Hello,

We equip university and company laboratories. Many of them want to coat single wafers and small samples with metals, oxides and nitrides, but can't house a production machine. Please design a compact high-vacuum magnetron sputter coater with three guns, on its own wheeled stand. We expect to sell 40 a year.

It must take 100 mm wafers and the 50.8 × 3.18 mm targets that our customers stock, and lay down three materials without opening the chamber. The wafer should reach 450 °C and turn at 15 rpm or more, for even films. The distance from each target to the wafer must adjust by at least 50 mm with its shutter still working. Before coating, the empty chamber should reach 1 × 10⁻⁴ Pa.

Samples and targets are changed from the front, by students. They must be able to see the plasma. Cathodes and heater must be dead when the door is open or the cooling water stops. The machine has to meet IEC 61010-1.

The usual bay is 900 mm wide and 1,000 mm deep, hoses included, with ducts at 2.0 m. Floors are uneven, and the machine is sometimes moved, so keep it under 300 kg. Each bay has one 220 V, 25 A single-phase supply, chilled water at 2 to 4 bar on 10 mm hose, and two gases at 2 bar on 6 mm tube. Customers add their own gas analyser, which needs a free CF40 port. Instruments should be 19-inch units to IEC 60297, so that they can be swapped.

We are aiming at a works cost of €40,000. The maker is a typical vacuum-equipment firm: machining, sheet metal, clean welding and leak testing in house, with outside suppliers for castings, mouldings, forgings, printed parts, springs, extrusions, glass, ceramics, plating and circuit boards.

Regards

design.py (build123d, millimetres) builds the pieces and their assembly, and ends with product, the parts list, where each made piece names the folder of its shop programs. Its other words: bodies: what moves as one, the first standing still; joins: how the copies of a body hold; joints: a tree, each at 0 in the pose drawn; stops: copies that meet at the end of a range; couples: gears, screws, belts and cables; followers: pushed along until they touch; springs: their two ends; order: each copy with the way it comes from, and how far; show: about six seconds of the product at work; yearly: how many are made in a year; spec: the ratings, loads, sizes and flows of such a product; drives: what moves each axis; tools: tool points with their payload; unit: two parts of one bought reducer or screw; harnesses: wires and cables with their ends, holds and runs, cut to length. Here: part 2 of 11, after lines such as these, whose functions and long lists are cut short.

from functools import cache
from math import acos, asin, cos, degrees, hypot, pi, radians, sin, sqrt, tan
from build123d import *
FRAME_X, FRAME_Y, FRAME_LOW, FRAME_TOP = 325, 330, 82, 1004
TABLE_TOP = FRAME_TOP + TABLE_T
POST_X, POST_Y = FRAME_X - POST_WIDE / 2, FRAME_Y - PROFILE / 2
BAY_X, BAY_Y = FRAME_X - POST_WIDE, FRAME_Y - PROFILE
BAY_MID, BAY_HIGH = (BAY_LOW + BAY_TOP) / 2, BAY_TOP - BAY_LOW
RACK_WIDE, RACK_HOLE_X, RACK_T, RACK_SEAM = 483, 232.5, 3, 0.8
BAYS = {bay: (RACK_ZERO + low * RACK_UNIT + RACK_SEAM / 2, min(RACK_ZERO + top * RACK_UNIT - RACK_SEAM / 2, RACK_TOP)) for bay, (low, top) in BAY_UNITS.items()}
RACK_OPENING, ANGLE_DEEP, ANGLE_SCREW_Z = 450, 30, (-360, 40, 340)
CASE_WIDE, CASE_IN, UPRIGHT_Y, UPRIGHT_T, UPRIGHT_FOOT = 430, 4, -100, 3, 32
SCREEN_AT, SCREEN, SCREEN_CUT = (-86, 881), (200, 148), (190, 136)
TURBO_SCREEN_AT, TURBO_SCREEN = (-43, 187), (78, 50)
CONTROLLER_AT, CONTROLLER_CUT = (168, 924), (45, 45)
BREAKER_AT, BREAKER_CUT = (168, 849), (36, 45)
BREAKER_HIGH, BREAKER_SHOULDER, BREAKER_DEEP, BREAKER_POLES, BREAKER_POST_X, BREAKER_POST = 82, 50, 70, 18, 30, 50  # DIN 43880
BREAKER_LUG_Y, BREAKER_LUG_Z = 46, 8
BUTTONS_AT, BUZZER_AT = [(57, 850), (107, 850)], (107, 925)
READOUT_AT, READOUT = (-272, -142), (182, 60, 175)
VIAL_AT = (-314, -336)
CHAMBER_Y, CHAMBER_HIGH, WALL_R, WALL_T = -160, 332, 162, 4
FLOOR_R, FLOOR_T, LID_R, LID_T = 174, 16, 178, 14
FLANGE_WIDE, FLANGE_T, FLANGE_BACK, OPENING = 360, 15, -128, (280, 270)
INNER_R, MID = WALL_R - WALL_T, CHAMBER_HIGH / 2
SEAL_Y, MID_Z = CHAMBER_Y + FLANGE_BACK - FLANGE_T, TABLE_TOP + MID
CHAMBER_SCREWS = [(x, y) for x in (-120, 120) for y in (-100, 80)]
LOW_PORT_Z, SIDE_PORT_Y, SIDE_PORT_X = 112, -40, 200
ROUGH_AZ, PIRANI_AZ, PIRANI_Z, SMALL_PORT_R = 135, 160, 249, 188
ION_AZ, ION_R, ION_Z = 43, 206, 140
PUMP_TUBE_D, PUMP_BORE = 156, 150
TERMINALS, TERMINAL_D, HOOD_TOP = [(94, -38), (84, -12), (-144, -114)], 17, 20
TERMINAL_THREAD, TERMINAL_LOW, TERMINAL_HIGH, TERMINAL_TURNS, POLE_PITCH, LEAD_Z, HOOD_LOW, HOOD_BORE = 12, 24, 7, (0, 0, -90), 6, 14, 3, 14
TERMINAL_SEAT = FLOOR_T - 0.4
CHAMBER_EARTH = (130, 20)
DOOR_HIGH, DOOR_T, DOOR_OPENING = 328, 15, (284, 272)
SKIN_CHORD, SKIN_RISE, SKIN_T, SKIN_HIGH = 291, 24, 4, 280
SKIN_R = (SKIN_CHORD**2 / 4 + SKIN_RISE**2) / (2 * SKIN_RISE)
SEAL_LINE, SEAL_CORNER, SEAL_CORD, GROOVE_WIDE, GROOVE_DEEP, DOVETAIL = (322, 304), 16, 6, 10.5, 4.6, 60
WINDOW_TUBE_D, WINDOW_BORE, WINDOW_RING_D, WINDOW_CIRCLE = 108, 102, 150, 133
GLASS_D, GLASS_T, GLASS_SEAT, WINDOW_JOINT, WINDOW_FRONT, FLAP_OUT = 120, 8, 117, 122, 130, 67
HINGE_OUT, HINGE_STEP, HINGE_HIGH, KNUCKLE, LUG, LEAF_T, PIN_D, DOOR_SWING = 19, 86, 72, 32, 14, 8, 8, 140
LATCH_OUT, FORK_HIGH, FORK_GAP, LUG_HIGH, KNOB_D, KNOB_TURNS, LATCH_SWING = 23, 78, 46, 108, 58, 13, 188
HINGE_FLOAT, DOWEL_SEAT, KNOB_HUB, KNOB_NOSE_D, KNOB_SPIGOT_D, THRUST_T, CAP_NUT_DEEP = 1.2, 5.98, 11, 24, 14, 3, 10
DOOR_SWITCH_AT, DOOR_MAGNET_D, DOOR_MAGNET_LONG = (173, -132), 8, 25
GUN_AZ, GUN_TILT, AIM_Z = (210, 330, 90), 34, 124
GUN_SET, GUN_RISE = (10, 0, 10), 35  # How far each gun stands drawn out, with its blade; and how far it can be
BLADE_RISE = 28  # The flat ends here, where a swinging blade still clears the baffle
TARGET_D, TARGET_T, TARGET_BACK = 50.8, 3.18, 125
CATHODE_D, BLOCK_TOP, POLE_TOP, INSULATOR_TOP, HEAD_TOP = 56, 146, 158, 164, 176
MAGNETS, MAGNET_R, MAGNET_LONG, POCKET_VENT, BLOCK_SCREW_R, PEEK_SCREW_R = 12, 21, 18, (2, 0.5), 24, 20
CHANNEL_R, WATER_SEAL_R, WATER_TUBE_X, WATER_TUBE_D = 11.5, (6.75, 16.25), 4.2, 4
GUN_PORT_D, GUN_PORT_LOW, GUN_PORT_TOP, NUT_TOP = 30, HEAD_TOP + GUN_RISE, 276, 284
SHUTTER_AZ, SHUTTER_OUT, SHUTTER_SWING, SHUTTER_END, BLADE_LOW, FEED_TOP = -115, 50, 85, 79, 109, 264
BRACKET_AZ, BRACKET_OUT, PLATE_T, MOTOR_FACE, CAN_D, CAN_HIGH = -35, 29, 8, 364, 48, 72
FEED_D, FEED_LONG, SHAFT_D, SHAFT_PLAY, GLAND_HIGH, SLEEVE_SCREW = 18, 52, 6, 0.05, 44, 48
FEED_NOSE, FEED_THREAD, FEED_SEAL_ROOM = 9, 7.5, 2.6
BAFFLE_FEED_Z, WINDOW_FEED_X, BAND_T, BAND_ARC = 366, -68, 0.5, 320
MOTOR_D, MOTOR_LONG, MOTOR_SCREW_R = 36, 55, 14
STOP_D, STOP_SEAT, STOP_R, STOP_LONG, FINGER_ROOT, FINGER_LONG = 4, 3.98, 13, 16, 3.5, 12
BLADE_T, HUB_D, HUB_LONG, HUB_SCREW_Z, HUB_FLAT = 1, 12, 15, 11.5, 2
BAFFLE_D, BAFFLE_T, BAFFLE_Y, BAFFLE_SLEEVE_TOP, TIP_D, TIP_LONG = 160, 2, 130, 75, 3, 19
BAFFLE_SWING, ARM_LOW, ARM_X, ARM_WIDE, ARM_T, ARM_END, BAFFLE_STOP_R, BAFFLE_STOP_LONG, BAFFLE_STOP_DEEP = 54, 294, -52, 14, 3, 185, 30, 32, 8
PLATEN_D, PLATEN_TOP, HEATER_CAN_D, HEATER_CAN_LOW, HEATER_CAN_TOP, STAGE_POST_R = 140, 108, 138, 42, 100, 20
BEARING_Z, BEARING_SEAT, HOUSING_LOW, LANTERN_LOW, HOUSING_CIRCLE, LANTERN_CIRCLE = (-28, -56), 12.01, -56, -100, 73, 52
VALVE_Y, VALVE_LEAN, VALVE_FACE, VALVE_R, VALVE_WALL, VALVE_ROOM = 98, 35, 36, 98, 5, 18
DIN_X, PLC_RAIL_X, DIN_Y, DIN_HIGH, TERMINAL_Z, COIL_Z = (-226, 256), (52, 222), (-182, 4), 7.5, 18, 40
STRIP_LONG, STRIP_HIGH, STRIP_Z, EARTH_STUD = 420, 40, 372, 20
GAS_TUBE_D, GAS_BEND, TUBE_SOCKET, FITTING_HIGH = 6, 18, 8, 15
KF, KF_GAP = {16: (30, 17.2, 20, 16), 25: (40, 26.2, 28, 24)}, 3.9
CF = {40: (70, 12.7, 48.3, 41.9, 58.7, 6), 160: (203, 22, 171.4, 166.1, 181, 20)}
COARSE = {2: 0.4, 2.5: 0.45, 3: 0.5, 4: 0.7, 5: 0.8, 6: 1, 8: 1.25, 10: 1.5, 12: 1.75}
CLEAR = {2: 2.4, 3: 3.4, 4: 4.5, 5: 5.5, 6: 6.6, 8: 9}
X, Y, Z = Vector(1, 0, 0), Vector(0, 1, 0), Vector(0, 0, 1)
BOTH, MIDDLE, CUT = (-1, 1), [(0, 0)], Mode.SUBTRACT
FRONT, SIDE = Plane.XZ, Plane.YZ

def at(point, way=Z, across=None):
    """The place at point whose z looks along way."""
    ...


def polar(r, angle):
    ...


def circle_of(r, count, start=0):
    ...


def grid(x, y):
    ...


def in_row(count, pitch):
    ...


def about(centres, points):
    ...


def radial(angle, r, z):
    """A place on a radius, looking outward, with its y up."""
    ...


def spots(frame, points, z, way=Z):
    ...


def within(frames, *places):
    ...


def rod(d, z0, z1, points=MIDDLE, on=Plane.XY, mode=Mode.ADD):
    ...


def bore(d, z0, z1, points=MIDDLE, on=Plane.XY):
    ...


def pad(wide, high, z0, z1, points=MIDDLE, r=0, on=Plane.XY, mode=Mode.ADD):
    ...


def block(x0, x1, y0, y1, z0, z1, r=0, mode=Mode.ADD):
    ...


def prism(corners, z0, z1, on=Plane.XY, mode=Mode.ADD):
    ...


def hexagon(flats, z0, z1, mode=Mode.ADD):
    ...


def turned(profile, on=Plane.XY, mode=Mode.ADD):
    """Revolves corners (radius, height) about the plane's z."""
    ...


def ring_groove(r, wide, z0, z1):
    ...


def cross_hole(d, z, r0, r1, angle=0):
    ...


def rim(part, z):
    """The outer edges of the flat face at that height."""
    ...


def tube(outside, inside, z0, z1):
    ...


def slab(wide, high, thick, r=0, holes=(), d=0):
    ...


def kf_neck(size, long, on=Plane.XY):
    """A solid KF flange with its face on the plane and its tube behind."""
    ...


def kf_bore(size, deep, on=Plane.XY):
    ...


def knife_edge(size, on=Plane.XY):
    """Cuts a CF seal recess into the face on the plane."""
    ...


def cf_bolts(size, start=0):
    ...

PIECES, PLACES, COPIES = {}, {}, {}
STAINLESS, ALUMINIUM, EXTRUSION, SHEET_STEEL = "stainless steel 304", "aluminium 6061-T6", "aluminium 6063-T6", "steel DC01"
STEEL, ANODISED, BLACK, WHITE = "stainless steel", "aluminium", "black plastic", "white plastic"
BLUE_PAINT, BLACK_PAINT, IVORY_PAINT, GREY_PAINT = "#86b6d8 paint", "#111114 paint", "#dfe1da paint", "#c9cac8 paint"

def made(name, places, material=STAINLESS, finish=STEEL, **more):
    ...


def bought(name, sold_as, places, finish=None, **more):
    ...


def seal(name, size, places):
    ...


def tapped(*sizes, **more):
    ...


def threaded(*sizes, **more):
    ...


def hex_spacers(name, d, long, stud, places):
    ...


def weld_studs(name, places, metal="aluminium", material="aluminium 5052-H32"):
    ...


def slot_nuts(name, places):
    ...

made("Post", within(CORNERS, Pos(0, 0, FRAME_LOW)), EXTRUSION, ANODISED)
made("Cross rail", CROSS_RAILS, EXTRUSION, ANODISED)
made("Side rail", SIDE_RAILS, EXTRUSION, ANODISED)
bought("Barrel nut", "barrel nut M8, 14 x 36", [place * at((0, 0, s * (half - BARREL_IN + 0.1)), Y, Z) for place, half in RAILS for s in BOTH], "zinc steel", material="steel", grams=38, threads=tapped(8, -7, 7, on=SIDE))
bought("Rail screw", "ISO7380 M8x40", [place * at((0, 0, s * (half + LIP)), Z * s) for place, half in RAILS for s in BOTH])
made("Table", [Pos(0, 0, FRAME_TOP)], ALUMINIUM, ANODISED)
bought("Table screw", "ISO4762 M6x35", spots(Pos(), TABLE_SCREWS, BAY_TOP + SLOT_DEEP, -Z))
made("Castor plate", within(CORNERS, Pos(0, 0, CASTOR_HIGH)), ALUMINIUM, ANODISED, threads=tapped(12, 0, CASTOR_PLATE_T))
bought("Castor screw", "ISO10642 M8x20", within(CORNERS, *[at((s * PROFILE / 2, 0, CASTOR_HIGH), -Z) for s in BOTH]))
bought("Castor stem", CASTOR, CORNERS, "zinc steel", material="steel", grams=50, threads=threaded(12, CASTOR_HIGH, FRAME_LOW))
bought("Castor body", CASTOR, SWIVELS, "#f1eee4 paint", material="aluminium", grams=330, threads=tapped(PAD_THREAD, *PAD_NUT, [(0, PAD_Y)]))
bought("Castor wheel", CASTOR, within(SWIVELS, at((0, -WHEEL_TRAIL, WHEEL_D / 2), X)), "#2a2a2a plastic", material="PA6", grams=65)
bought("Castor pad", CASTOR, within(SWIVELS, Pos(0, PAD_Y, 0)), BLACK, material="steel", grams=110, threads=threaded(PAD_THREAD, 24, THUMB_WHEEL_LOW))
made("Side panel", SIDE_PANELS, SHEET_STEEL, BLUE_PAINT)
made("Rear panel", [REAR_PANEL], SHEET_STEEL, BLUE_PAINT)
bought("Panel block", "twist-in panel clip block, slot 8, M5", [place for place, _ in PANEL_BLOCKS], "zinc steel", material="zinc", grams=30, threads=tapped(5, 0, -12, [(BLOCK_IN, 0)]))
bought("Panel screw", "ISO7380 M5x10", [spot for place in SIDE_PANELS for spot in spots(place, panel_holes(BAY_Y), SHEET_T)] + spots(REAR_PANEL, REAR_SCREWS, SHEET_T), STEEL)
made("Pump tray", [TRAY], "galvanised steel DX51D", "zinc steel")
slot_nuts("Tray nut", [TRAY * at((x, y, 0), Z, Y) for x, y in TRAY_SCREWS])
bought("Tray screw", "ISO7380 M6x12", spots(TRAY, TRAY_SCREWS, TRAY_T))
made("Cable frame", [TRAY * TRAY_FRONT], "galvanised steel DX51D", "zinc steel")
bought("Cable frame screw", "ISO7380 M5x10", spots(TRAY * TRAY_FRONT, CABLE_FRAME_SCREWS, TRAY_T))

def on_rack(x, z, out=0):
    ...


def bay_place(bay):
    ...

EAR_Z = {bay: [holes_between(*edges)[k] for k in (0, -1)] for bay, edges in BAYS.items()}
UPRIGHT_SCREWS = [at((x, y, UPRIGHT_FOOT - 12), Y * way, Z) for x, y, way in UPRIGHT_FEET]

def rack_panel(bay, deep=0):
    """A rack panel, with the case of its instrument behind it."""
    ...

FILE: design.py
def make_control_panel():
    middle = Plane((0, -sum(BAYS["control"]) / 2, 0))
    with BuildPart() as part:
        rack_panel("control")
        for point, (wide, high) in ((SCREEN_AT, SCREEN_CUT), (CONTROLLER_AT, CONTROLLER_CUT), (BREAKER_AT, BREAKER_CUT)):
            pad(wide + 0.4, high + 0.4, -RACK_T, 0, [point], on=middle, mode=CUT)
        bore(16.2, -RACK_T, 0, [*BUTTONS_AT, BUZZER_AT], middle)
    return part.part


def make_blank_panel():
    with BuildPart() as part:
        rack_panel("blank")
    return part.part


def make_touchscreen():
    with BuildPart() as part:
        pad(*SCREEN, 0, 6, r=6)
        chamfer(rim(part, 6), 1.5)
        pad(SCREEN[0], 104, 5, 6, mode=CUT)
        pad(*SCREEN_CUT, -32, 0)
    return part.part


def make_screen_mask():
    with BuildPart() as part:
        pad(SCREEN[0] - 3, 104, 0, 1)
        pad(152, 86, 0, 1, mode=CUT)
    return part.part


def make_panel_clip(wide, high):
    """The collar that is pushed over an instrument from behind the panel."""
    with BuildPart() as part:
        pad(wide + 7, high + 7, -8, 0, r=2)
        pad(wide, high, -8, 0, mode=CUT)
    return part.part


def make_heat_controller():
    with BuildPart() as part:
        pad(48, 48, 0, 6, r=2)
        pad(*CONTROLLER_CUT, -80, 0)
    return part.part


def make_breaker():
    """Two modules to DIN 43880 with rear connection terminals; z = 0 on its rail, and the nose comes through the panel."""
    wide, lugs = BREAKER_CUT[0], grid(BREAKER_POLES / 2, BREAKER_LUG_Y)
    with BuildPart() as part:
        pad(wide, BREAKER_HIGH, -3, BREAKER_SHOULDER, r=1)
        pad(*BREAKER_CUT, BREAKER_SHOULDER, BREAKER_DEEP, r=1)
        pad(0.6, BREAKER_CUT[1], BREAKER_DEEP - 0.6, BREAKER_DEEP, mode=CUT)
        pad(14, 2 * BREAKER_LUG_Y - BREAKER_HIGH, BREAKER_LUG_Z, 32, lugs)
        pad(5, 5, BREAKER_LUG_Z, BREAKER_LUG_Z + 8, lugs, mode=CUT)
        rail_foot(wide)
    return part.part


def make_breaker_toggle():
    with BuildPart() as part:
        prism([(-9, 0), (7, 0), (2, 6), (-4, 13), (-9, 11)], -17, 17, SIDE)
    return part.part


def make_push_button():
    with BuildPart() as part:
        pad(24, 18, 0, 9, r=2)
        chamfer(rim(part, 9), 1)
        rod(16, -30, 0)
    return part.part


def make_buzzer():
    with BuildPart() as part:
        rod(20, 0, 10)
        fillet(rim(part, 10), 3)
        rod(16, -30, 0)
    return part.part


def make_flat_handle():
    with BuildPart() as part:
        pad(66, 48, -6, 6, r=12, on=SIDE)
        pad(54, 36, -6, 6, r=7, on=SIDE, mode=CUT)
        block(-7, 7, -40, 40, -30, 0, mode=CUT)
    return part.part


def make_bow_handle():
    with BuildPart() as part:
        with BuildLine(SIDE) as path:
            FilletPolyline((-34, 0), (-34, 27), (34, 27), (34, 0), radius=12)
        with BuildSketch(Plane((0, -34, 0))):
            Circle(3)
        sweep(path=path.line)
    return part.part


def make_dial(d, high):
    with BuildPart() as part:
        turned([(0, 0), (d / 2, 0), (d / 2 - 1, high), (0, high)])
        fillet(rim(part, high), 2)
        bore(d / 5, high - 1, high, [(0, d / 4)])
    return part.part


def make_selector():
    with BuildPart() as part:
        rod(24, 0, 6)
        pad(7, 22, 6, 16, r=3)
    return part.part


def make_bezel(wide, high):
    with BuildPart() as part:
        pad(wide, high, 0, 0.8, r=5)
        pad(wide - 3, high - 3, 0, 0.8, r=3.5, mode=CUT)
    return part.part


def make_flow_readout():
    wide, high, deep = READOUT
    with BuildPart() as part:
        pad(wide, high, -deep, 0, r=4)
        pad(wide - 8, high - 8, -2, 0, r=2, mode=CUT)
        rod(16, high / 2, high / 2 + 7, [(x, -deep / 2 + y) for x, y in grid(66, 68)], FRONT)
    return part.part


def make_flow_fascia():
    with BuildPart() as part:
        pad(READOUT[0] - 8, READOUT[1] - 8, 0, 1, r=2)
        rod(3, 1, 2, [(36, -9), (36, -15)])  # Lamps for the unit
    return part.part


def make_vial():
    with BuildPart() as part:
        rod(25, 0, 38)
        fillet(part.edges().filter_by(GeomType.CIRCLE), 2)
    return part.part


def on_rack_all(points, out=0):
    return [on_rack(x, z, out) for x, z in points]


def on_generator(*points):
    return spots(bay_place("rf"), points, 0)


def on_dc_supplies(*points):
    return within([bay_place("dc 1"), bay_place("dc 2")], *[Pos(x, y, 0) for x, y in points])


ANGLE_FIXINGS = [at((s * BAY_X, -POST_Y, BAY_MID + z), X * -s, Z) for z in ANGLE_SCREW_Z for s in BOTH]
FLOW_READOUT = at((*READOUT_AT, TABLE_TOP + 7 + READOUT[1] / 2), -Y, X)
BREAKER_SEAT, BREAKER_POSTS = on_rack(*BREAKER_AT, DIN_HIGH - 1 - BREAKER_POST - EARTH_STUD - RACK_T), [(s * BREAKER_POST_X, 0) for s in BOTH]
BREAKER_STUDS = spots(on_rack(*BREAKER_AT), BREAKER_POSTS, -RACK_T, -Z)
HMI, PID, BREAKER = "7-inch touchscreen display 24 V 6 W", "PID temperature controller 48 x 48, 24 V 5 W", "two-pole rail circuit breaker 220 V C20 with 30 mA residual-current trip"
RF, DC = "RF generator 13.56 MHz 300 W with controller for an automatic match, 220 V, 19-inch", "DC sputter supply 500 W, 220 V, 19-inch"
GAUGE, TURBO_DRIVE, FLOW = "compound vacuum gauge readout 220 V 45 W, 19-inch", "turbo pump controller 220 V 500 W, 19-inch", "two-channel flow readout 24 V 5 W"
LED_RED, KEY_GREY = "#8e1526 plastic", "#55565a plastic"

made("Left rack angle", [Pos(-BAY_X, RACK_T - FRAME_Y, BAY_MID)], "mild steel S235", "zinc steel")
made("Right rack angle", [Pos(BAY_X, RACK_T - FRAME_Y, BAY_MID)], "mild steel S235", "zinc steel")
slot_nuts("Angle nut", ANGLE_FIXINGS)
bought("Angle screw", "ISO7380 M6x12", within(ANGLE_FIXINGS, Pos(0, 0, 3)))
made("Rack upright", [at((0, UPRIGHT_Y, 0), Y * -s, X * s) for s in BOTH], "galvanised steel DX51D", "zinc steel")
slot_nuts("Upright nut", within(PLACES["Rack upright"], *UPRIGHT_SCREWS))
bought("Upright screw", "ISO7380 M6x12", within(PLACES["Upright nut"], Pos(0, 0, UPRIGHT_T)))
bought("Rack screw", "ISO7045 M6x10", on_rack_all([(s * RACK_HOLE_X, z) for ears in EAR_Z.values() for z in ears for s in BOTH]), "chrome")
made("Control panel", [bay_place("control")], "aluminium 5052-H32", BLACK_PAINT)
made("Blank panel", [bay_place("blank")], "aluminium 5052-H32", BLACK_PAINT)
bought("Touchscreen", HMI, [on_rack(*SCREEN_AT)], "#d9dbd6 plastic", grams=600)
bought("Screen mask", HMI, [on_rack(*SCREEN_AT, 5)], "#9a9e9c plastic", grams=10)
bought("Screen glass", HMI, [on_rack(*SCREEN_AT, 5)], "#e9edee plastic", grams=40)
bought("Screen clip", "panel clip frame 190 x 136", [on_rack(*SCREEN_AT, -RACK_T)], BLACK, grams=25)
bought("Heat controller", PID, [on_rack(*CONTROLLER_AT)], "#d9dbd6 plastic", grams=150)
bought("Heat display", PID, [on_rack(*CONTROLLER_AT, 6) * Pos(0, 6, 0)], "#4a1c26 plastic", grams=3)
bought("Heat key", PID, [on_rack(*CONTROLLER_AT, 6) * Pos(x, -16, 0) for x in (-15, -5, 5, 15)], "#2f5a72 plastic")
bought("Controller clip", "panel clip frame 45 x 45", [on_rack(*CONTROLLER_AT, -RACK_T)], BLACK, grams=6)
bought("Breaker", BREAKER, [BREAKER_SEAT], WHITE, grams=220)
bought("Breaker toggle", BREAKER, [BREAKER_SEAT * Pos(0, 0, BREAKER_DEEP)], "#4f86d0 plastic", grams=5)
weld_studs("Breaker stud", BREAKER_STUDS)
hex_spacers("Breaker post", 5, BREAKER_POST, 8, within(BREAKER_STUDS, Pos(0, 0, EARTH_STUD)))
bought("Breaker rail", "DIN rail 35 x 7.5, 76 long", [BREAKER_SEAT * Pos(0, 0, -DIN_HIGH)], "zinc steel", material="steel", grams=27)
bought("Breaker rail screw", "ISO7380 M5x10", spots(BREAKER_SEAT, BREAKER_POSTS, -DIN_HIGH, -Z))
bought("Breaker end clamp", "rail end clamp", spots(BREAKER_SEAT, [(x, 0) for x in in_row(2, BREAKER_CUT[0] + 6)], 0), "light grey plastic", material="PA6")
bought("Push button", "lit push switch 16 mm, 24 V 3 A", on_rack_all(BUTTONS_AT), "#d3161e plastic", grams=12, threads=threaded(16, 0, -12, pitch=1))
bought("Buzzer", "alarm buzzer with lamp 16 mm, 24 V 0.5 W", [on_rack(*BUZZER_AT)], "#4a0d10 plastic", grams=12, threads=threaded(16, 0, -12, pitch=1))
bought("Button nut", "panel nut M16x1", on_rack_all([*BUTTONS_AT, BUZZER_AT], -RACK_T), BLACK, grams=2, threads=tapped(16, 0, -4, pitch=1))
bought("RF generator", RF, [bay_place("rf")], IVORY_PAINT, grams=11000)
bought("RF display", RF, on_generator((-65, 13)), "#3c6194 plastic", grams=10)
bought("RF key", RF, on_generator(*[(63, 17 * k - 13) for k in range(4)], *[(x, 18 * k - 4) for x in (166, 187) for k in range(3)]), BLACK, grams=1)
bought("RF arrow key", RF, on_generator((116, 39), (116, 13), (96, -12), (136, -12)), BLACK, grams=1)
bought("RF mains key", RF, on_generator((-183, 4)), WHITE, grams=4)
bought("RF handle", RF, on_generator(*[(s * 213, 0) for s in BOTH]), ANODISED, grams=25)
bought("DC supply", DC, on_dc_supplies((0, 0)), IVORY_PAINT, grams=6000)
bought("DC display", DC, on_dc_supplies((-80, 3)), "#454843 plastic", grams=10)
bought("DC key", DC, on_dc_supplies((25, 11), (25, -8), (71, 11), (71, -8)), BLACK, grams=1)
bought("DC selector", DC, on_dc_supplies((-185, 2)), BLACK, grams=6)
bought("DC dial", DC, on_dc_supplies((160, 2)), BLACK, grams=25)
bought("Gauge readout", GAUGE, [bay_place("gauge")], BLACK_PAINT, grams=3500)
bought("Gauge display", GAUGE, on_rack_all([(s * 113, 293) for s in BOTH]), LED_RED, grams=4)
bought("Gauge bezel", GAUGE, on_rack_all([(s * 113, 292) for s in BOTH]), "#8b8c8c plastic", grams=1)
bought("Gauge key", GAUGE, on_rack_all([(x, 256) for x in (-137, -117, -97, -77, 71, 91, 131)]), KEY_GREY, grams=1)
bought("Gauge lamp", GAUGE, on_rack_all([(x, 256) for x in (-52, -42, -32, 50, 174, 194)] + [(70, z) for z in (287, 297)]), WHITE)
bought("Turbo controller", TURBO_DRIVE, [bay_place("turbo")], BLACK_PAINT, grams=6500)
bought("Turbo display", TURBO_DRIVE, [on_rack(*TURBO_SCREEN_AT)], "#48596a plastic", grams=10)
bought("Turbo key", TURBO_DRIVE, on_rack_all([(33 + 18 * k, 193) for k in range(4)] + [(42, 172), (78, 172)]), KEY_GREY, grams=1)
bought("Turbo lamp", TURBO_DRIVE, on_rack_all([(-180 + 11 * k, 180) for k in range(8)] + [(42, 216), (78, 216)]), WHITE)
bought("Turbo mains key", TURBO_DRIVE, [on_rack(181, 179)], "#e0322e plastic", grams=4)
bought("Turbo handle", TURBO_DRIVE, on_rack_all([(s * 228, sum(EAR_Z["turbo"]) / 2) for s in BOTH]), "chrome", grams=25)
bought("Flow readout", FLOW, [FLOW_READOUT], "#e2e4e3 paint", grams=1300)
bought("Flow fascia", FLOW, [FLOW_READOUT * Pos(0, 0, -2)], "#aebbc8 plastic", grams=15)
bought("Flow channel display", FLOW, [FLOW_READOUT * Pos(-45, 10, -1)], "#b12b35 plastic", grams=1)
bought("Flow set display", FLOW, [FLOW_READOUT * Pos(2, 10, -1)], "#b12b35 plastic", grams=2)
bought("Flow display", FLOW, [FLOW_READOUT * Pos(-13, -12, -1)], "#b12b35 plastic", grams=3)
bought("Flow rocker", FLOW, [FLOW_READOUT * Pos(-76, -12, -1)], BLACK, grams=4)
bought("Flow key", FLOW, spots(FLOW_READOUT * Pos(65, 7, 0), [*MIDDLE, *circle_of(13, 4)], -1), KEY_GREY)
bought("Vial", "white sample vial 25 x 38", [Pos(*VIAL_AT, TABLE_TOP)], WHITE, material="PP", grams=10, prop=True)


# ---------------------------------------------------------------- Chamber

CHAMBER = Pos(0, CHAMBER_Y, TABLE_TOP)
DOOR = at((0, SEAL_Y, MID_Z), -Y, X)
GUN_AXES = [Pos(0, 0, AIM_Z) * Rot(0, 0, az) * Rot(0, GUN_TILT, 0) for az in GUN_AZ]
SHUTTER_AXES = within(GUN_AXES, Rot(0, 0, SHUTTER_AZ) * Pos(SHUTTER_OUT, 0, 0))
SPARE_PORT = at((-SIDE_PORT_X, SIDE_PORT_Y, LOW_PORT_Z), -X, -Y)
GAS_PORT = at((SMALL_PORT_R, SIDE_PORT_Y, LOW_PORT_Z), X, Y)
ROUGH_PORT, PIRANI_PORT = radial(ROUGH_AZ, SMALL_PORT_R, LOW_PORT_Z), radial(PIRANI_AZ, SMALL_PORT_R, PIRANI_Z)
ION_ARM, ION_PORT = radial(ION_AZ, ION_R, LOW_PORT_Z), Rot(0, 0, ION_AZ) * Pos(ION_R, 0, ION_Z)
PUMP_FACE = VALVE_Y - VALVE_FACE - CHAMBER_Y
PUMP_PORT = radial(90, PUMP_FACE, MID)
WALL_PORTS = [(SPARE_PORT, 42), (GAS_PORT, KF[16][2]), (PIRANI_PORT, KF[16][2]), (ROUGH_PORT, KF[25][2]), (ION_ARM, 20), (PUMP_PORT, PUMP_TUBE_D)]
SMALL_PORT_LONG = SMALL_PORT_R - INNER_R + 1
BODY_LEAF_SCREW, DOOR_LEAF_SCREW, FORK_SCREW, LUG_SCREW = 8, 26, 14, 46
SWITCH_SCREWS = [(0, s * 10) for s in BOTH]
# The baffle's arm swings between two pins under the lid; their grooves vent the holes
LID_LOW, ARM_KNEE = CHAMBER_HIGH - LID_T, Vector(ARM_X, BAFFLE_Y - 10)
ARM_AZ, BESIDE_ARM = X.get_angle(ARM_KNEE), degrees(asin((ARM_WIDE + STOP_D) / 2 / BAFFLE_STOP_R))
BAFFLE_STOPS = [polar(BAFFLE_STOP_R, ARM_AZ + turn) for turn in (-BESIDE_ARM, BAFFLE_SWING + BESIDE_ARM)]


def u_shape(r, z0, z1, mode=Mode.ADD):
    with BuildSketch(Plane.XY.offset(z0)) as outline:
        with BuildLine():
            Polyline((-r, 0), (-r, FLANGE_BACK), (r, FLANGE_BACK), (r, 0))
            ThreePointArc((r, 0), (0, r), (-r, 0))
        make_face()
    extrude(outline.sketch, z1 - z0, dir=Z, mode=mode)


def make_chamber_floor():
    with BuildPart() as part:
        u_shape(FLOOR_R, 0, FLOOR_T)
        bore(14, 0, FLOOR_T)
        bore(TERMINAL_THREAD, 0, FLOOR_T, TERMINALS)
        bore(TERMINAL_D + 1, TERMINAL_SEAT, FLOOR_T, TERMINALS)  # Spot faces for the terminals' seals
        bore(8, 0, 12, CHAMBER_SCREWS)
        bore(5, 0, 10, [*circle_of(HOUSING_CIRCLE / 2, 4, 45), CHAMBER_EARTH])
        bore(5, FLOOR_T - 10, FLOOR_T, circle_of(STAGE_POST_R, 3, 90))
    return part.part


def make_chamber_lid():
    with BuildPart() as part:
        u_shape(LID_R, LID_LOW, CHAMBER_HIGH)
        bore(FEED_D, 0, CHAMBER_HIGH)
        bore(STOP_D, LID_LOW, LID_LOW + BAFFLE_STOP_DEEP + 1, BAFFLE_STOPS)
        for gun, shutter in zip(GUN_AXES, SHUTTER_AXES):
            bore(GUN_PORT_D, 180, 300, on=Plane(gun))
            bore(FEED_D, 180, 300, on=Plane(shutter))
    return part.part


def make_chamber_wall():  # The weldment is slung through the door opening and the pump tube
    with BuildPart() as part:
        u_shape(WALL_R, FLOOR_T, LID_LOW)
        u_shape(INNER_R, FLOOR_T, LID_LOW, CUT)
        for port, d in WALL_PORTS:
            bore(d, -100, 0, on=Plane(port))
    return part.part


def edge_holes(side, heights, z):
    """M5 holes in the left or right edge of the flange or the door."""
    x0, x1 = sorted((side * FLANGE_WIDE / 2, side * (FLANGE_WIDE / 2 - 12)))
    bore(5, x0, x1, [(y, z) for y in heights], SIDE)


def make_door_flange():
    with BuildPart() as part:
        pad(FLANGE_WIDE, CHAMBER_HIGH, -FLANGE_T, 0)
        pad(*OPENING, -FLANGE_T, 0, r=10, mode=CUT)
        edge_holes(-1, [a + b for a, b in grid(HINGE_STEP, BODY_LEAF_SCREW)], -FLANGE_T / 2)
        edge_holes(1, [s * FORK_SCREW for s in BOTH], -FLANGE_T / 2)
        bore(3, -FLANGE_T, -FLANGE_T + 7, SWITCH_SCREWS, Plane(DOOR_SWITCH_AT))  # Door switch
    return part.part


def make_pump_tube():
    with BuildPart() as part:
        rod(PUMP_TUBE_D, -90, -10)
        bore(PUMP_BORE, -90, 0)
        bore(2 * INNER_R, -100, 100, [(0, -PUMP_FACE)], FRONT)
    return part.part


def make_pump_flange():  # CF160
    with BuildPart() as part:
        rod(CF[160][0], -CF[160][1], 0)
        bore(PUMP_BORE, -CF[160][1], 0)
        bore(PUMP_TUBE_D, -CF[160][1], -10)
        knife_edge(160)
        bore(8.4, -CF[160][1], 0, cf_bolts(160))
    return part.part


def make_spare_port():  # CF40, tapped
    long = SIDE_PORT_X - INNER_R
    with BuildPart() as part:
        rod(CF[40][0], -CF[40][1], 0)
        rod(42, -long, -CF[40][1])
        bore(38, -long, 0)
        knife_edge(40)
        bore(6, -CF[40][1], 0, cf_bolts(40))
    return part.part


def make_spare_blank():  # CF40
    with BuildPart() as part:
        rod(CF[40][0], -CF[40][1], 0)
        chamfer(rim(part, -CF[40][1]), 0.5)
        knife_edge(40)
        bore(6.7, -CF[40][1], 0, cf_bolts(40))
    return part.part


def kf_port(size):
    with BuildPart() as part:
        kf_neck(size, SMALL_PORT_LONG)
        kf_bore(size, SMALL_PORT_LONG)
    return part.part


def make_roughing_port():  # KF25
    return kf_port(25)


def make_small_port():  # KF16
    return kf_port(16)


def make_gauge_arm():
    return tube(20, 16, INNER_R - 1 - ION_R, -6)


def make_gauge_port():  # KF25
    drop = ION_Z - LOW_PORT_Z
    with BuildPart() as part:
        kf_neck(25, drop + 15)
        kf_bore(25, drop + 12)
        cross_hole(20, -drop, 0, 15, 180)
    return part.part


def make_gas_adaptor():  # KF16 to a 6 mm tube fitting
    with BuildPart() as part:
        kf_neck(16, 22)
        kf_bore(16, 8)
        bore(5, -22, -8)
    return part.part


def make_tube_fitting():
    with BuildPart() as part:
        rod(5, -4, 0)
        hexagon(10, 0, 5)
        rod(9.6, 5, FITTING_HIGH)
        bore(2.6, -4, FITTING_HIGH)
        bore(GAS_TUBE_D, FITTING_HIGH - TUBE_SOCKET, FITTING_HIGH)
    return part.part


def make_pirani_gauge():
    with BuildPart() as part:
        kf_neck(16, 14)
        rod(28, -26, -14)
        kf_bore(16, 22)
    return part.part


def make_ion_gauge():
    with BuildPart() as part:
        kf_neck(25, 16)
        rod(40, -60, -16)
        kf_bore(25, 55)
    return part.part


def make_round_plug(d, long):
    with BuildPart() as part:
        rod(d, 0, long)
        fillet(rim(part, long), d / 8)
    return part.part


def make_door_switch():
    return slab(12, 30, 6, 1, SWITCH_SCREWS, CLEAR[3])


FLIP = Rot(0, 180, 0)
MATE = Pos(0, 0, KF_GAP) * FLIP
VALVE = Pos(0, VALVE_Y, MID_Z) * Rot(0, VALVE_LEAN, 0)
VALVE_FACES = [VALVE * at((0, s * VALVE_FACE, 0), Y * s, X) for s in BOTH]
DOOR_SWITCH = DOOR * at((*DOOR_SWITCH_AT, -FLANGE_T), -Z, X)
PIRANI, ION = "Pirani gauge head KF16 with plug", "ionisation gauge head KF25 with plug"

made("Chamber floor", [CHAMBER], threads=tapped(5, FLOOR_T, FLOOR_T - 8, circle_of(STAGE_POST_R, 3, 90)) + tapped(TERMINAL_THREAD, 0, TERMINAL_SEAT, TERMINALS))
made("Chamber lid", [CHAMBER])
made("Chamber wall", [CHAMBER])
made("Door flange", [DOOR])
made("Pump tube", [CHAMBER * PUMP_PORT])
made("Pump flange", [VALVE_FACES[0] * FLIP])
made("Spare port", [CHAMBER * SPARE_PORT])
made("Spare blank", [CHAMBER * SPARE_PORT * FLIP])
bought("Spare gasket", "CF40 copper gasket", [CHAMBER * SPARE_PORT], "copper", material="copper OFHC", grams=12)
bought("Spare bolt", "ISO4017 M6x25", spots(CHAMBER * SPARE_PORT, cf_bolts(40), CF[40][1]))
made("Roughing port", [CHAMBER * ROUGH_PORT])
made("Small port", [CHAMBER * PIRANI_PORT, CHAMBER * GAS_PORT])
made("Gauge arm", [CHAMBER * ION_ARM])
made("Gauge port", [CHAMBER * ION_PORT])
made("Gas adaptor", [CHAMBER * GAS_PORT * MATE], "stainless steel 316L")
bought("Gas fitting", "tube fitting 6 mm, M5, stainless", [CHAMBER * GAS_PORT * Pos(0, 0, KF_GAP + 22)], STEEL, material=STAINLESS, grams=8, threads=threaded(5, 0, -4))
bought("Pirani gauge", PIRANI, [CHAMBER * PIRANI_PORT * MATE], STEEL, material=STAINLESS, grams=60)
bought("Pirani base", PIRANI, [CHAMBER * PIRANI_PORT * Pos(0, 0, KF_GAP + 26)], BLACK, grams=20)
bought("Pirani plug", PIRANI, [CHAMBER * PIRANI_PORT * Pos(0, 0, KF_GAP + 46)], WHITE, grams=30)
bought("Ion gauge", ION, [CHAMBER * ION_PORT * MATE], STEEL, material=STAINLESS, grams=200)
bought("Ion gauge plug", ION, [CHAMBER * ION_PORT * Pos(0, 0, KF_GAP + 60)], BLACK, grams=30)
bought("Door switch", "reed interlock switch 24 V 1 A", [DOOR_SWITCH], BLACK, grams=8)
bought("Door switch screw", "ISO4762 M3x10", spots(DOOR_SWITCH, SWITCH_SCREWS, 6))

# ---------------------------------------------------------------- Door, window, hinges and latch

GROOVE_ENTRY, DOOR_MAGNET_TOP = (0, -SEAL_LINE[1] / 2), DOOR_SWITCH_AT[1] + DOOR_MAGNET_LONG / 2


def make_door_frame():
    with BuildPart() as part:
        pad(FLANGE_WIDE, DOOR_HIGH, 0, DOOR_T)
        pad(*DOOR_OPENING, 0, DOOR_T, r=6, mode=CUT)
        # A dovetail keeps the seal in the open door; its cutter enters by a hole, which also vents it
        with BuildSketch(mode=Mode.PRIVATE) as line:
            RectangleRounded(*SEAL_LINE, SEAL_CORNER)
        with BuildSketch(Plane((*GROOVE_ENTRY, GROOVE_DEEP / 2), Y, -X)) as groove:
            Trapezoid(GROOVE_WIDE, GROOVE_DEEP, DOVETAIL)
            chamfer(groove.vertices().group_by(Axis.Y)[0], 0.2)
        sweep(path=line.sketch.wire(), mode=CUT)
        bore(GROOVE_WIDE + 0.5, 0, GROOVE_DEEP, [GROOVE_ENTRY])
        edge_holes(-1, [a + b for a, b in grid(HINGE_STEP, DOOR_LEAF_SCREW)], DOOR_T / 2)
        edge_holes(1, [s * LUG_SCREW for s in BOTH], DOOR_T / 2)
        # The magnet goes in from below and lies alongside the reed, where it gives 5 mT
        bore(DOOR_MAGNET_D + 0.2, -DOOR_MAGNET_TOP, DOOR_HIGH / 2, [(DOOR_SWITCH_AT[0], DOOR_T / 2)], FRONT)
    return part.part


def make_door_seal():
    level = GROOVE_DEEP - SEAL_CORD / 2
    with BuildPart() as part:
        with BuildSketch(Plane.XY.offset(level), mode=Mode.PRIVATE) as line:
            RectangleRounded(*SEAL_LINE, SEAL_CORNER)
        path = line.sketch.wire()
        with BuildSketch(Plane(path @ 0, z_dir=path % 0)):
            Circle(SEAL_CORD / 2)
        sweep(path=path)
    return part.part


SKIN_AXIS = DOOR_T + SKIN_RISE - SKIN_R


def make_door_skin():
    half = degrees(asin(SKIN_CHORD / 2 / SKIN_R))
    with BuildPart() as part:
        with BuildSketch(Plane((0, 0, SKIN_AXIS), X, -Y)):
            with BuildLine():
                inner, outer = (CenterArc((0, 0), r, 90 - half, 2 * half) for r in (SKIN_R, SKIN_R + SKIN_T))
                Line(inner @ 0, outer @ 0)
                Line(inner @ 1, outer @ 1)
            make_face()
        extrude(amount=SKIN_HIGH / 2, both=True)
        bore(WINDOW_TUBE_D, 0, 60)
    return part.part


def make_door_cap():
    with BuildPart() as part:
        with BuildSketch():
            with BuildLine():
                arc = ThreePointArc((-SKIN_CHORD / 2, 0), (0, SKIN_RISE), (SKIN_CHORD / 2, 0))
                Line(arc @ 1, arc @ 0)
            make_face()
        extrude(amount=SKIN_T / 2, both=True)
    return part.part


def make_window_tube():
    with BuildPart() as part:
        rod(WINDOW_TUBE_D, 30, WINDOW_JOINT - 10)
        bore(WINDOW_BORE, 30, WINDOW_JOINT)
        bore(2 * SKIN_R, -60, 60, [(0, SKIN_AXIS)], FRONT)
        cross_hole(FEED_D, FLAP_OUT, 0, 60, 180)
    return part.part


def make_window_flange():
    low = WINDOW_JOINT - 13
    with BuildPart() as part:
        rod(WINDOW_RING_D, low, WINDOW_JOINT)
        bore(WINDOW_BORE, low, WINDOW_JOINT)
        bore(WINDOW_TUBE_D, low, low + 3)
        bore(GLASS_D + 0.6, GLASS_SEAT, WINDOW_JOINT)
        turned([(53.4, GLASS_SEAT), (53.4, GLASS_SEAT - 2.3), (57.4, GLASS_SEAT - 2.3), (57.4, GLASS_SEAT)], mode=CUT)
        bore(5, low, WINDOW_JOINT, circle_of(WINDOW_CIRCLE / 2, 6))
    return part.part


def make_window_glass():
    return tube(GLASS_D, 0, 0, GLASS_T)


def make_window_washer():
    return tube(GLASS_D, 108, 0, 1)


def make_window_ring():
    seat, outside = GLASS_SEAT + GLASS_T + 1, WINDOW_RING_D / 2
    with BuildPart() as part:
        turned([(GLASS_D / 2 + 0.3, WINDOW_JOINT), (outside, WINDOW_JOINT), (outside, WINDOW_FRONT - 0.8), (outside - 0.8, WINDOW_FRONT), (54.5, WINDOW_FRONT), (53, WINDOW_FRONT - 1.5), (53, seat), (GLASS_D / 2 + 0.3, seat)])
        bore(CLEAR[5], WINDOW_JOINT, WINDOW_FRONT, circle_of(WINDOW_CIRCLE / 2, 6))
    return part.part


FLAP_SCREWS = [(s * 25, 0) for s in BOTH]


def make_window_flap():
    with BuildPart() as part:
        rod(95, 0, 1)
        bore(CLEAR[3], 0, 1, FLAP_SCREWS)
    return part.part


def leaf_screws(x, points):
    """Counterbored M5 holes through a leaf that lies from x to x + LEAF_T."""
    bore(CLEAR[5], x, x + LEAF_T, points, SIDE)
    bore(9.5, x, x + 5, points, SIDE)


def fork(out, axis_y, high, gap, lug, nose, pin, screw):
    """A leaf on the flange's edge, out from the pin's axis, with two lugs."""
    y0, y1 = -axis_y, FLANGE_T - axis_y
    with BuildPart() as part:
        block(out - LEAF_T, out, y0, y1, -high / 2, high / 2)
        for z in (gap / 2, -gap / 2 - lug):
            block(-nose, min(nose, out - LEAF_T - 3), min(y0, -7.5), y1, z, z + lug, 3)
            block(0, out, y0, y1, z, z + lug)
        bore(pin, -high / 2, high / 2)
        leaf_screws(out - LEAF_T, [(FLANGE_T / 2 - axis_y, s * screw) for s in BOTH])
    return part.part


def make_body_leaf():
    return fork(HINGE_OUT, 0, HINGE_HIGH, KNUCKLE + 0.1, LUG, 7.5, PIN_D, BODY_LEAF_SCREW)


def make_door_leaf():
    back = HINGE_OUT - LEAF_T
    land = [Vector(back, y).rotate(Axis.Z, DOOR_SWING) for y in (1, 9)]
    with BuildPart() as part:
        block(back, HINGE_OUT, -DOOR_T, -0.5, -HINGE_HIGH / 2, HINGE_HIGH / 2)
        rod(16, -KNUCKLE / 2, KNUCKLE / 2)
        # The land lies flat on the body leaf when the door is wide open
        prism([(back, -0.5), (0, -0.5), polar(8, DOOR_SWING - 35), *land, (-4, -DOOR_T), (back, -DOOR_T)], -KNUCKLE / 2, KNUCKLE / 2)
        # The eye is a slot, so the door lies flat on its seal before latch and vacuum draw it home
        with BuildSketch():
            SlotCenterPoint((0, HINGE_FLOAT / 2), (0, 0), PIN_D + 0.1)
        extrude(amount=KNUCKLE / 2, both=True, mode=CUT)
        leaf_screws(back, [(-DOOR_T / 2, s * DOOR_LEAF_SCREW) for s in BOTH])
    return part.part


def make_hinge_pin():
    top, r = KNUCKLE / 2 + 0.05 + LUG, PIN_D / 2 + 0.015
    with BuildPart() as part:
        turned([(0, -top), (r - 0.6, -top), (r, 1.5 - top), (r, top), (6, top), (6, top + 2), (5, top + 3), (0, top + 3)])
    return part.part


def make_latch_fork():
    return fork(LATCH_OUT, FLANGE_T / 2, FORK_HIGH, FORK_GAP, (FORK_HIGH - FORK_GAP) / 2, 13, DOWEL_SEAT, FORK_SCREW)


def make_latch_lug():
    with BuildPart() as part:
        block(0, 17, -LUG_HIGH / 2, LUG_HIGH / 2, 1, DOOR_T)
        block(17, 39, -FORK_HIGH / 2, FORK_HIGH / 2, 1, DOOR_T)
        block(14, 60, -8, 8, 0, DOOR_T, 6, CUT)
        screws = [(s * LUG_SCREW, DOOR_T / 2) for s in BOTH]
        bore(CLEAR[5], 0, 17, screws, SIDE)
        bore(9.5, 12, 17, screws, SIDE)
    return part.part


def make_latch_trunnion():
    half = FORK_GAP / 2 - 0.05
    with BuildPart() as part:
        rod(15, -half, half)
        bore(10, -8, 8, on=FRONT)
        bore(6.05, -half, half)
    return part.part


def make_latch_knob():
    r, nose, spigot = KNOB_D / 2, KNOB_NOSE_D / 2, KNOB_SPIGOT_D / 2
    with BuildPart() as part:
        seat = [(5, 0.3), (spigot - 0.4, 0.3), (spigot, 0.7), (spigot, THRUST_T), (nose, THRUST_T)]
        turned([*seat, (nose, 4), (r, 22), (r, 33), (r - 2, 36), (r - 5, 36), (r - 8, 30), (12, 26), (12, KNOB_HUB), (5, KNOB_HUB)])
    return part.part


def make_thrust_washer():  # Pressed on the knob's nose
    inside, outside = KNOB_SPIGOT_D / 2 - 0.045, KNOB_NOSE_D / 2
    with BuildPart() as part:
        turned([(inside, 0), (outside, 0), (outside, THRUST_T), (inside + 0.5, THRUST_T), (inside, THRUST_T - 0.5)])
    return part.part


def make_cap_nut():  # DIN 917
    with BuildPart() as part:
        hexagon(16, 0, 11)
        rod(15.2, 11, 14)
        fillet(rim(part, 14), 2.5)
        bore(10, 0, CAP_NUT_DEEP)
    return part.part


HINGE_X, LATCH_X, LATCH_Y = -FLANGE_WIDE / 2 - HINGE_OUT, FLANGE_WIDE / 2 + LATCH_OUT, SEAL_Y + FLANGE_T / 2
HINGES = [Pos(HINGE_X, SEAL_Y, MID_Z + s * HINGE_STEP) for s in BOTH]
LATCH = Pos(LATCH_X, LATCH_Y, MID_Z)
LATCH_FORK = LATCH * Rot(0, 0, 180)
KNOB = DOOR * Pos(LATCH_X, 0, DOOR_T)
KNOB_STOP = KNOB_HUB + KNOB_TURNS * COARSE[10]

made("Door frame", [DOOR])
made("Door skin", [DOOR])
made("Door cap", [DOOR * at((0, s * (SKIN_HIGH - SKIN_T) / 2, DOOR_T), -Y, X) for s in BOTH])
bought("Door seal", "O-ring 384 x 6, green FKM", [DOOR], "#12896a rubber", material="rubber FKM", grams=64)
bought("Door magnet", f"MAGNET {DOOR_MAGNET_D}x{DOOR_MAGNET_LONG}", [DOOR * at((DOOR_SWITCH_AT[0], DOOR_MAGNET_TOP, DOOR_T / 2), -Y)])
made("Window tube", [DOOR])
made("Window flange", [DOOR])
seal("Window seal", "108x3", [DOOR * Pos(0, 0, GLASS_SEAT - 1.15)])
made("Window glass", [DOOR * Pos(0, 0, GLASS_SEAT)], "borosilicate glass 3.3", "clear")
made("Window washer", [DOOR * Pos(0, 0, GLASS_SEAT + GLASS_T)], "PTFE", WHITE)
made("Window ring", [DOOR], ALUMINIUM, "#45423e anodised aluminium")
bought("Window screw", "ISO4762 M5x16", spots(DOOR, circle_of(WINDOW_CIRCLE / 2, 6), WINDOW_FRONT), "chrome")
made("Window flap", [DOOR * Pos(0, 0, FLAP_OUT + 2)])
bought("Flap screw", "ISO7045 M3x5", spots(DOOR, FLAP_SCREWS, FLAP_OUT + 3), STEEL)
made("Body leaf", HINGES)
made("Door leaf", HINGES)
made("Hinge pin", HINGES, "stainless steel 420")
bought("Body leaf screw", "ISO4762 M5x12", within(HINGES, *[at((HINGE_OUT - 3, FLANGE_T / 2, s * BODY_LEAF_SCREW), -X) for s in BOTH]), STEEL)
bought("Door leaf screw", "ISO4762 M5x12", within(HINGES, *[at((HINGE_OUT - 3, -DOOR_T / 2, s * DOOR_LEAF_SCREW), -X) for s in BOTH]), STEEL)
made("Latch fork", [LATCH_FORK])
bought("Fork screw", "ISO4762 M5x12", [LATCH_FORK * at((LATCH_OUT - 3, 0, s * FORK_SCREW), -X) for s in BOTH], STEEL)
made("Latch lug", [DOOR * Pos(FLANGE_WIDE / 2, 0, 0)])
bought("Lug screw", "ISO4762 M5x20", [DOOR * at((FLANGE_WIDE / 2 + 12, s * LUG_SCREW, DOOR_T / 2), X) for s in BOTH], STEEL)
made("Latch trunnion", [LATCH], "stainless steel 17-4PH", threads=tapped(10, -7, 7, on=FRONT))
bought("Trunnion pin", "ISO2338 6x24", [LATCH * at((0, 0, s * (FORK_HIGH / 2 - 24)), Z * s) for s in BOTH])
bought("Latch stud", "ROD M10x70", [KNOB * Pos(0, 0, KNOB_STOP + CAP_NUT_DEEP)], STEEL)
made("Latch knob", [KNOB], "brass C360", "nickel", threads=tapped(10, 0.3, KNOB_HUB))
made("Thrust washer", [KNOB], "acetal (POM)", WHITE)
bought("Latch stop nut", "low cap nut DIN 917 M10, stainless", [KNOB * Pos(0, 0, KNOB_STOP)], STEEL, material=STAINLESS, threads=tapped(10, 0, CAP_NUT_DEEP))


# ---------------------------------------------------------------- Rotary feedthroughs: z = 0 at the mouth of the welded port

GUN_PORTS, SHUTTERS = within([CHAMBER], *GUN_AXES), within([CHAMBER], *SHUTTER_AXES)
GUNS = [port * Pos(0, 0, out) for port, out in zip(GUN_PORTS, GUN_SET)]
BAFFLE_FEED = CHAMBER * Pos(0, 0, BAFFLE_FEED_Z) * Rot(0, 0, 120)
WINDOW_FEED = DOOR * at((WINDOW_FEED_X, 0, FLAP_OUT), -X, -Y)
LID_FEEDS = [*within(SHUTTERS, Pos(0, 0, FEED_TOP)), BAFFLE_FEED]
FEEDS = [*LID_FEEDS, WINDOW_FEED]
WINDOW_FEED_LONG = 18


def feed_port(long):
    with BuildPart() as part:
        rod(FEED_D, -long, 0)
        bore(SHAFT_D + 0.5, -long, 0)  # Clear of the shaft, which runs in the bronze gland
        bore(9.1, -FEED_NOSE - FEED_SEAL_ROOM, 0)
        bore(11, -FEED_NOSE, 0)
        bore(12, -FEED_THREAD, 0)
    return part.part


def make_feed_port():
    return feed_port(FEED_LONG)


def make_window_feed_port():
    return feed_port(WINDOW_FEED_LONG)


def make_feed_gland():
    with BuildPart() as part:
        rod(10.5, -FEED_NOSE, 0)
        rod(12, -6, -1.5)
        hexagon(22, 0, 10)
        rod(14, 10, GLAND_HIGH)
        bore(SHAFT_D, -FEED_NOSE, GLAND_HIGH)
        cross_hole(3, 5, 0, 11, 90)
    return part.part


def sleeve(d, top, tip):
    with BuildPart() as part:
        turned([(7.1, 12), (d / 2 - 1, 12), (d / 2, 13), (d / 2, top - 1), (d / 2 - 1, top), (6.5, top), (6.5, tip - 1), (5.5, tip), (SHAFT_D / 2, tip), (SHAFT_D / 2, GLAND_HIGH + 0.05), (7.1, GLAND_HIGH + 0.05)])
        cross_hole(4, SLEEVE_SCREW, 0, d / 2)
    return part.part


def make_feed_sleeve():
    return sleeve(25, 53, 59)


def make_baffle_sleeve():
    return sleeve(34, 58, BAFFLE_SLEEVE_TOP)


def feed_shaft(low, top, clip):
    """Ground rod with a clip groove under the port and a flat for the sleeve's set screw."""
    rod(SHAFT_D - SHAFT_PLAY, low, top)
    turned([(2.5, -clip - 0.85), (4, -clip - 0.85), (4, -clip - 0.05), (2.5, -clip - 0.05)], mode=CUT)
    block(2.5, 4, -3, 3, SLEEVE_SCREW - 3, top, mode=CUT)


def hub_flat(low, top):
    """The flat for the set screw of a hub that stands between two heights; its ends keep a loosened hub on the shaft."""
    block(HUB_FLAT, 4, -3, 3, low + HUB_SCREW_Z - 2, top + HUB_SCREW_Z + 2, mode=CUT)


def make_shutter_shaft():  # Runs on past the blade, which is set along it to follow the gun
    with BuildPart() as part:
        feed_shaft(SHUTTER_END - FEED_TOP, MOTOR_FACE - FEED_TOP - 18.5, FEED_LONG)
        hub_flat(SHUTTER_END + BLADE_T - FEED_TOP, BLADE_LOW + BLADE_RISE + BLADE_T - FEED_TOP)
    return part.part


def make_baffle_shaft():
    hub, top = ARM_LOW + ARM_T - BAFFLE_FEED_Z, BAFFLE_SLEEVE_TOP + TIP_LONG
    with BuildPart() as part:
        feed_shaft(hub - ARM_T, BAFFLE_SLEEVE_TOP, FEED_LONG)
        hub_flat(hub - 1.5, hub + 1.5)
        rod(TIP_D, BAFFLE_SLEEVE_TOP, top)
        chamfer(rim(part, top), 0.5)
    return part.part


def make_flap_shaft():
    with BuildPart() as part:
        feed_shaft(WINDOW_FEED_X - 40, 58, WINDOW_FEED_LONG)
        block(-3, 3, 2, 4, WINDOW_FEED_X - 40, WINDOW_FEED_X + 48, mode=CUT)
        bore(3, -3, 3, [(0, WINDOW_FEED_X + x) for x, _ in FLAP_SCREWS], FRONT)
    return part.part


def make_e_clip():
    with BuildPart() as part:
        rod(11, 0, 0.7)
        bore(5, 0, 0.7)
        block(0, 6, -2.1, 2.1, 0, 0.7, mode=CUT)
    return part.part


def make_thumb_screw():
    with BuildPart() as part:
        rod(3, -14, 0)
        rod(9, 0, 5)
        chamfer(rim(part, 5), 0.6)
    return part.part


made("Feed port", LID_FEEDS, threads=tapped(12, 0, -FEED_THREAD, pitch=1))
made("Window feed port", [WINDOW_FEED], threads=tapped(12, 0, -FEED_THREAD, pitch=1))
seal("Feed seal", "6x2", within(FEEDS, Pos(0, 0, -FEED_NOSE - FEED_SEAL_ROOM / 2)))
made("Feed gland", FEEDS, "phosphor bronze", "nickel", threads=threaded(12, -1.5, -6, pitch=1))
made("Feed sleeve", [*LID_FEEDS[:3], WINDOW_FEED])
made("Baffle sleeve", [BAFFLE_FEED])
bought("Sleeve screw", "ISO4026 M4x8", within(FEEDS, radial(0, 10.5, SLEEVE_SCREW)))
made("Shutter shaft", LID_FEEDS[:3])
made("Baffle shaft", [BAFFLE_FEED])
made("Flap shaft", [WINDOW_FEED])
bought("Shaft clip", "DIN6799 5", [*within(LID_FEEDS, Pos(0, 0, -FEED_LONG - 0.78)), WINDOW_FEED * Pos(0, 0, -WINDOW_FEED_LONG - 0.78) * Rot(0, 0, -90)], STEEL)
bought("Thumb screw", "knurled thumb screw M3x14", within(FEEDS[3:], radial(90, 17.5, 5)), STEEL, material=STAINLESS, grams=3, threads=threaded(3, 0, -14))


# ---------------------------------------------------------------- Magnetron guns and their shutter drives

MAGNET_RING, BLOCK_SCREWS, PEEK_SCREWS = circle_of(MAGNET_R, MAGNETS), circle_of(BLOCK_SCREW_R, 6, 15), circle_of(PEEK_SCREW_R, 3, 45)
WATER_TUBES, WATER_AZ, CAP_SCREW_AZ = [(s * WATER_TUBE_X, 0) for s in BOTH], (0, 180), (45, 135)
WATER_WAYS = [at((s * CHANNEL_R, 0, BLOCK_TOP), (s * (CHANNEL_R - WATER_TUBE_X), 0, -6)) for s in BOTH]
TARGET_FACE = TARGET_BACK - TARGET_T
SHIELD_SCREW_AZ, SHIELD_SCREW_Z = (105, 225, 345), (INSULATOR_TOP + HEAD_TOP) / 2
MOTOR_SCREWS, CAN_SCREWS = circle_of(MOTOR_SCREW_R, 2, 90), circle_of(21.25, 2, 50)
BRACKET, POST_SCREWS = Rot(0, 0, BRACKET_AZ), [(0, y) for y in in_row(2, 10)]
BRACKET_SCREWS = about([(BRACKET_OUT, 0)], POST_SCREWS)
GLAND_DEEP, CLAMP_SCREW, CLAMP_EAR = 6, 14.5, 7
# A finger in the coupling swings between two pins of the motor plate; the encoder tells the PLC when it has arrived
FINGER_AZ = 180 + SHUTTER_SWING / 2
SHUTTER_STOPS = [polar(STOP_R, 180 - s * (SHUTTER_SWING / 2 + degrees(asin(STOP_D / STOP_R)))) for s in BOTH]


def make_target_ring():  # Gun seat for a 50.8 target
    with BuildPart() as part:
        rod(CATHODE_D, TARGET_FACE - 1.5, TARGET_BACK + 7)
        bore(TARGET_D - 3.8, TARGET_FACE - 1.5, TARGET_FACE)
        bore(TARGET_D + 0.4, TARGET_FACE, TARGET_BACK)
        bore(52, TARGET_BACK - 0.5, TARGET_BACK + 7)
        bore(53, TARGET_BACK + 1, TARGET_BACK + 7)
    return part.part


def make_cooling_block():
    floor = BLOCK_TOP - MAGNET_LONG
    with BuildPart() as part:
        rod(53, TARGET_BACK, TARGET_BACK + 8)
        rod(51.5, TARGET_BACK + 8, TARGET_BACK + 10)
        ring_groove(26.5, 1.5, TARGET_BACK, TARGET_BACK + 1.5)
        rod(CATHODE_D, TARGET_BACK + 10, BLOCK_TOP)
        bore(10.1, floor, BLOCK_TOP)
        bore(6.1, floor, BLOCK_TOP, MAGNET_RING)
        ring_groove(CHANNEL_R, 5.4, floor, BLOCK_TOP)
        for r in WATER_SEAL_R:
            ring_groove(r, 2, BLOCK_TOP - 1.15, BLOCK_TOP)
        bore(3, BLOCK_TOP - 8.5, BLOCK_TOP, BLOCK_SCREWS)
        with BuildSketch(Plane.XY.offset(BLOCK_TOP)):  # Each magnet's pocket is vented to the rim
            with PolarLocations(CATHODE_D / 2, MAGNETS):
                Rectangle(CATHODE_D - 2 * MAGNET_R, POCKET_VENT[0])
        extrude(amount=-POCKET_VENT[1], mode=CUT)
    return part.part
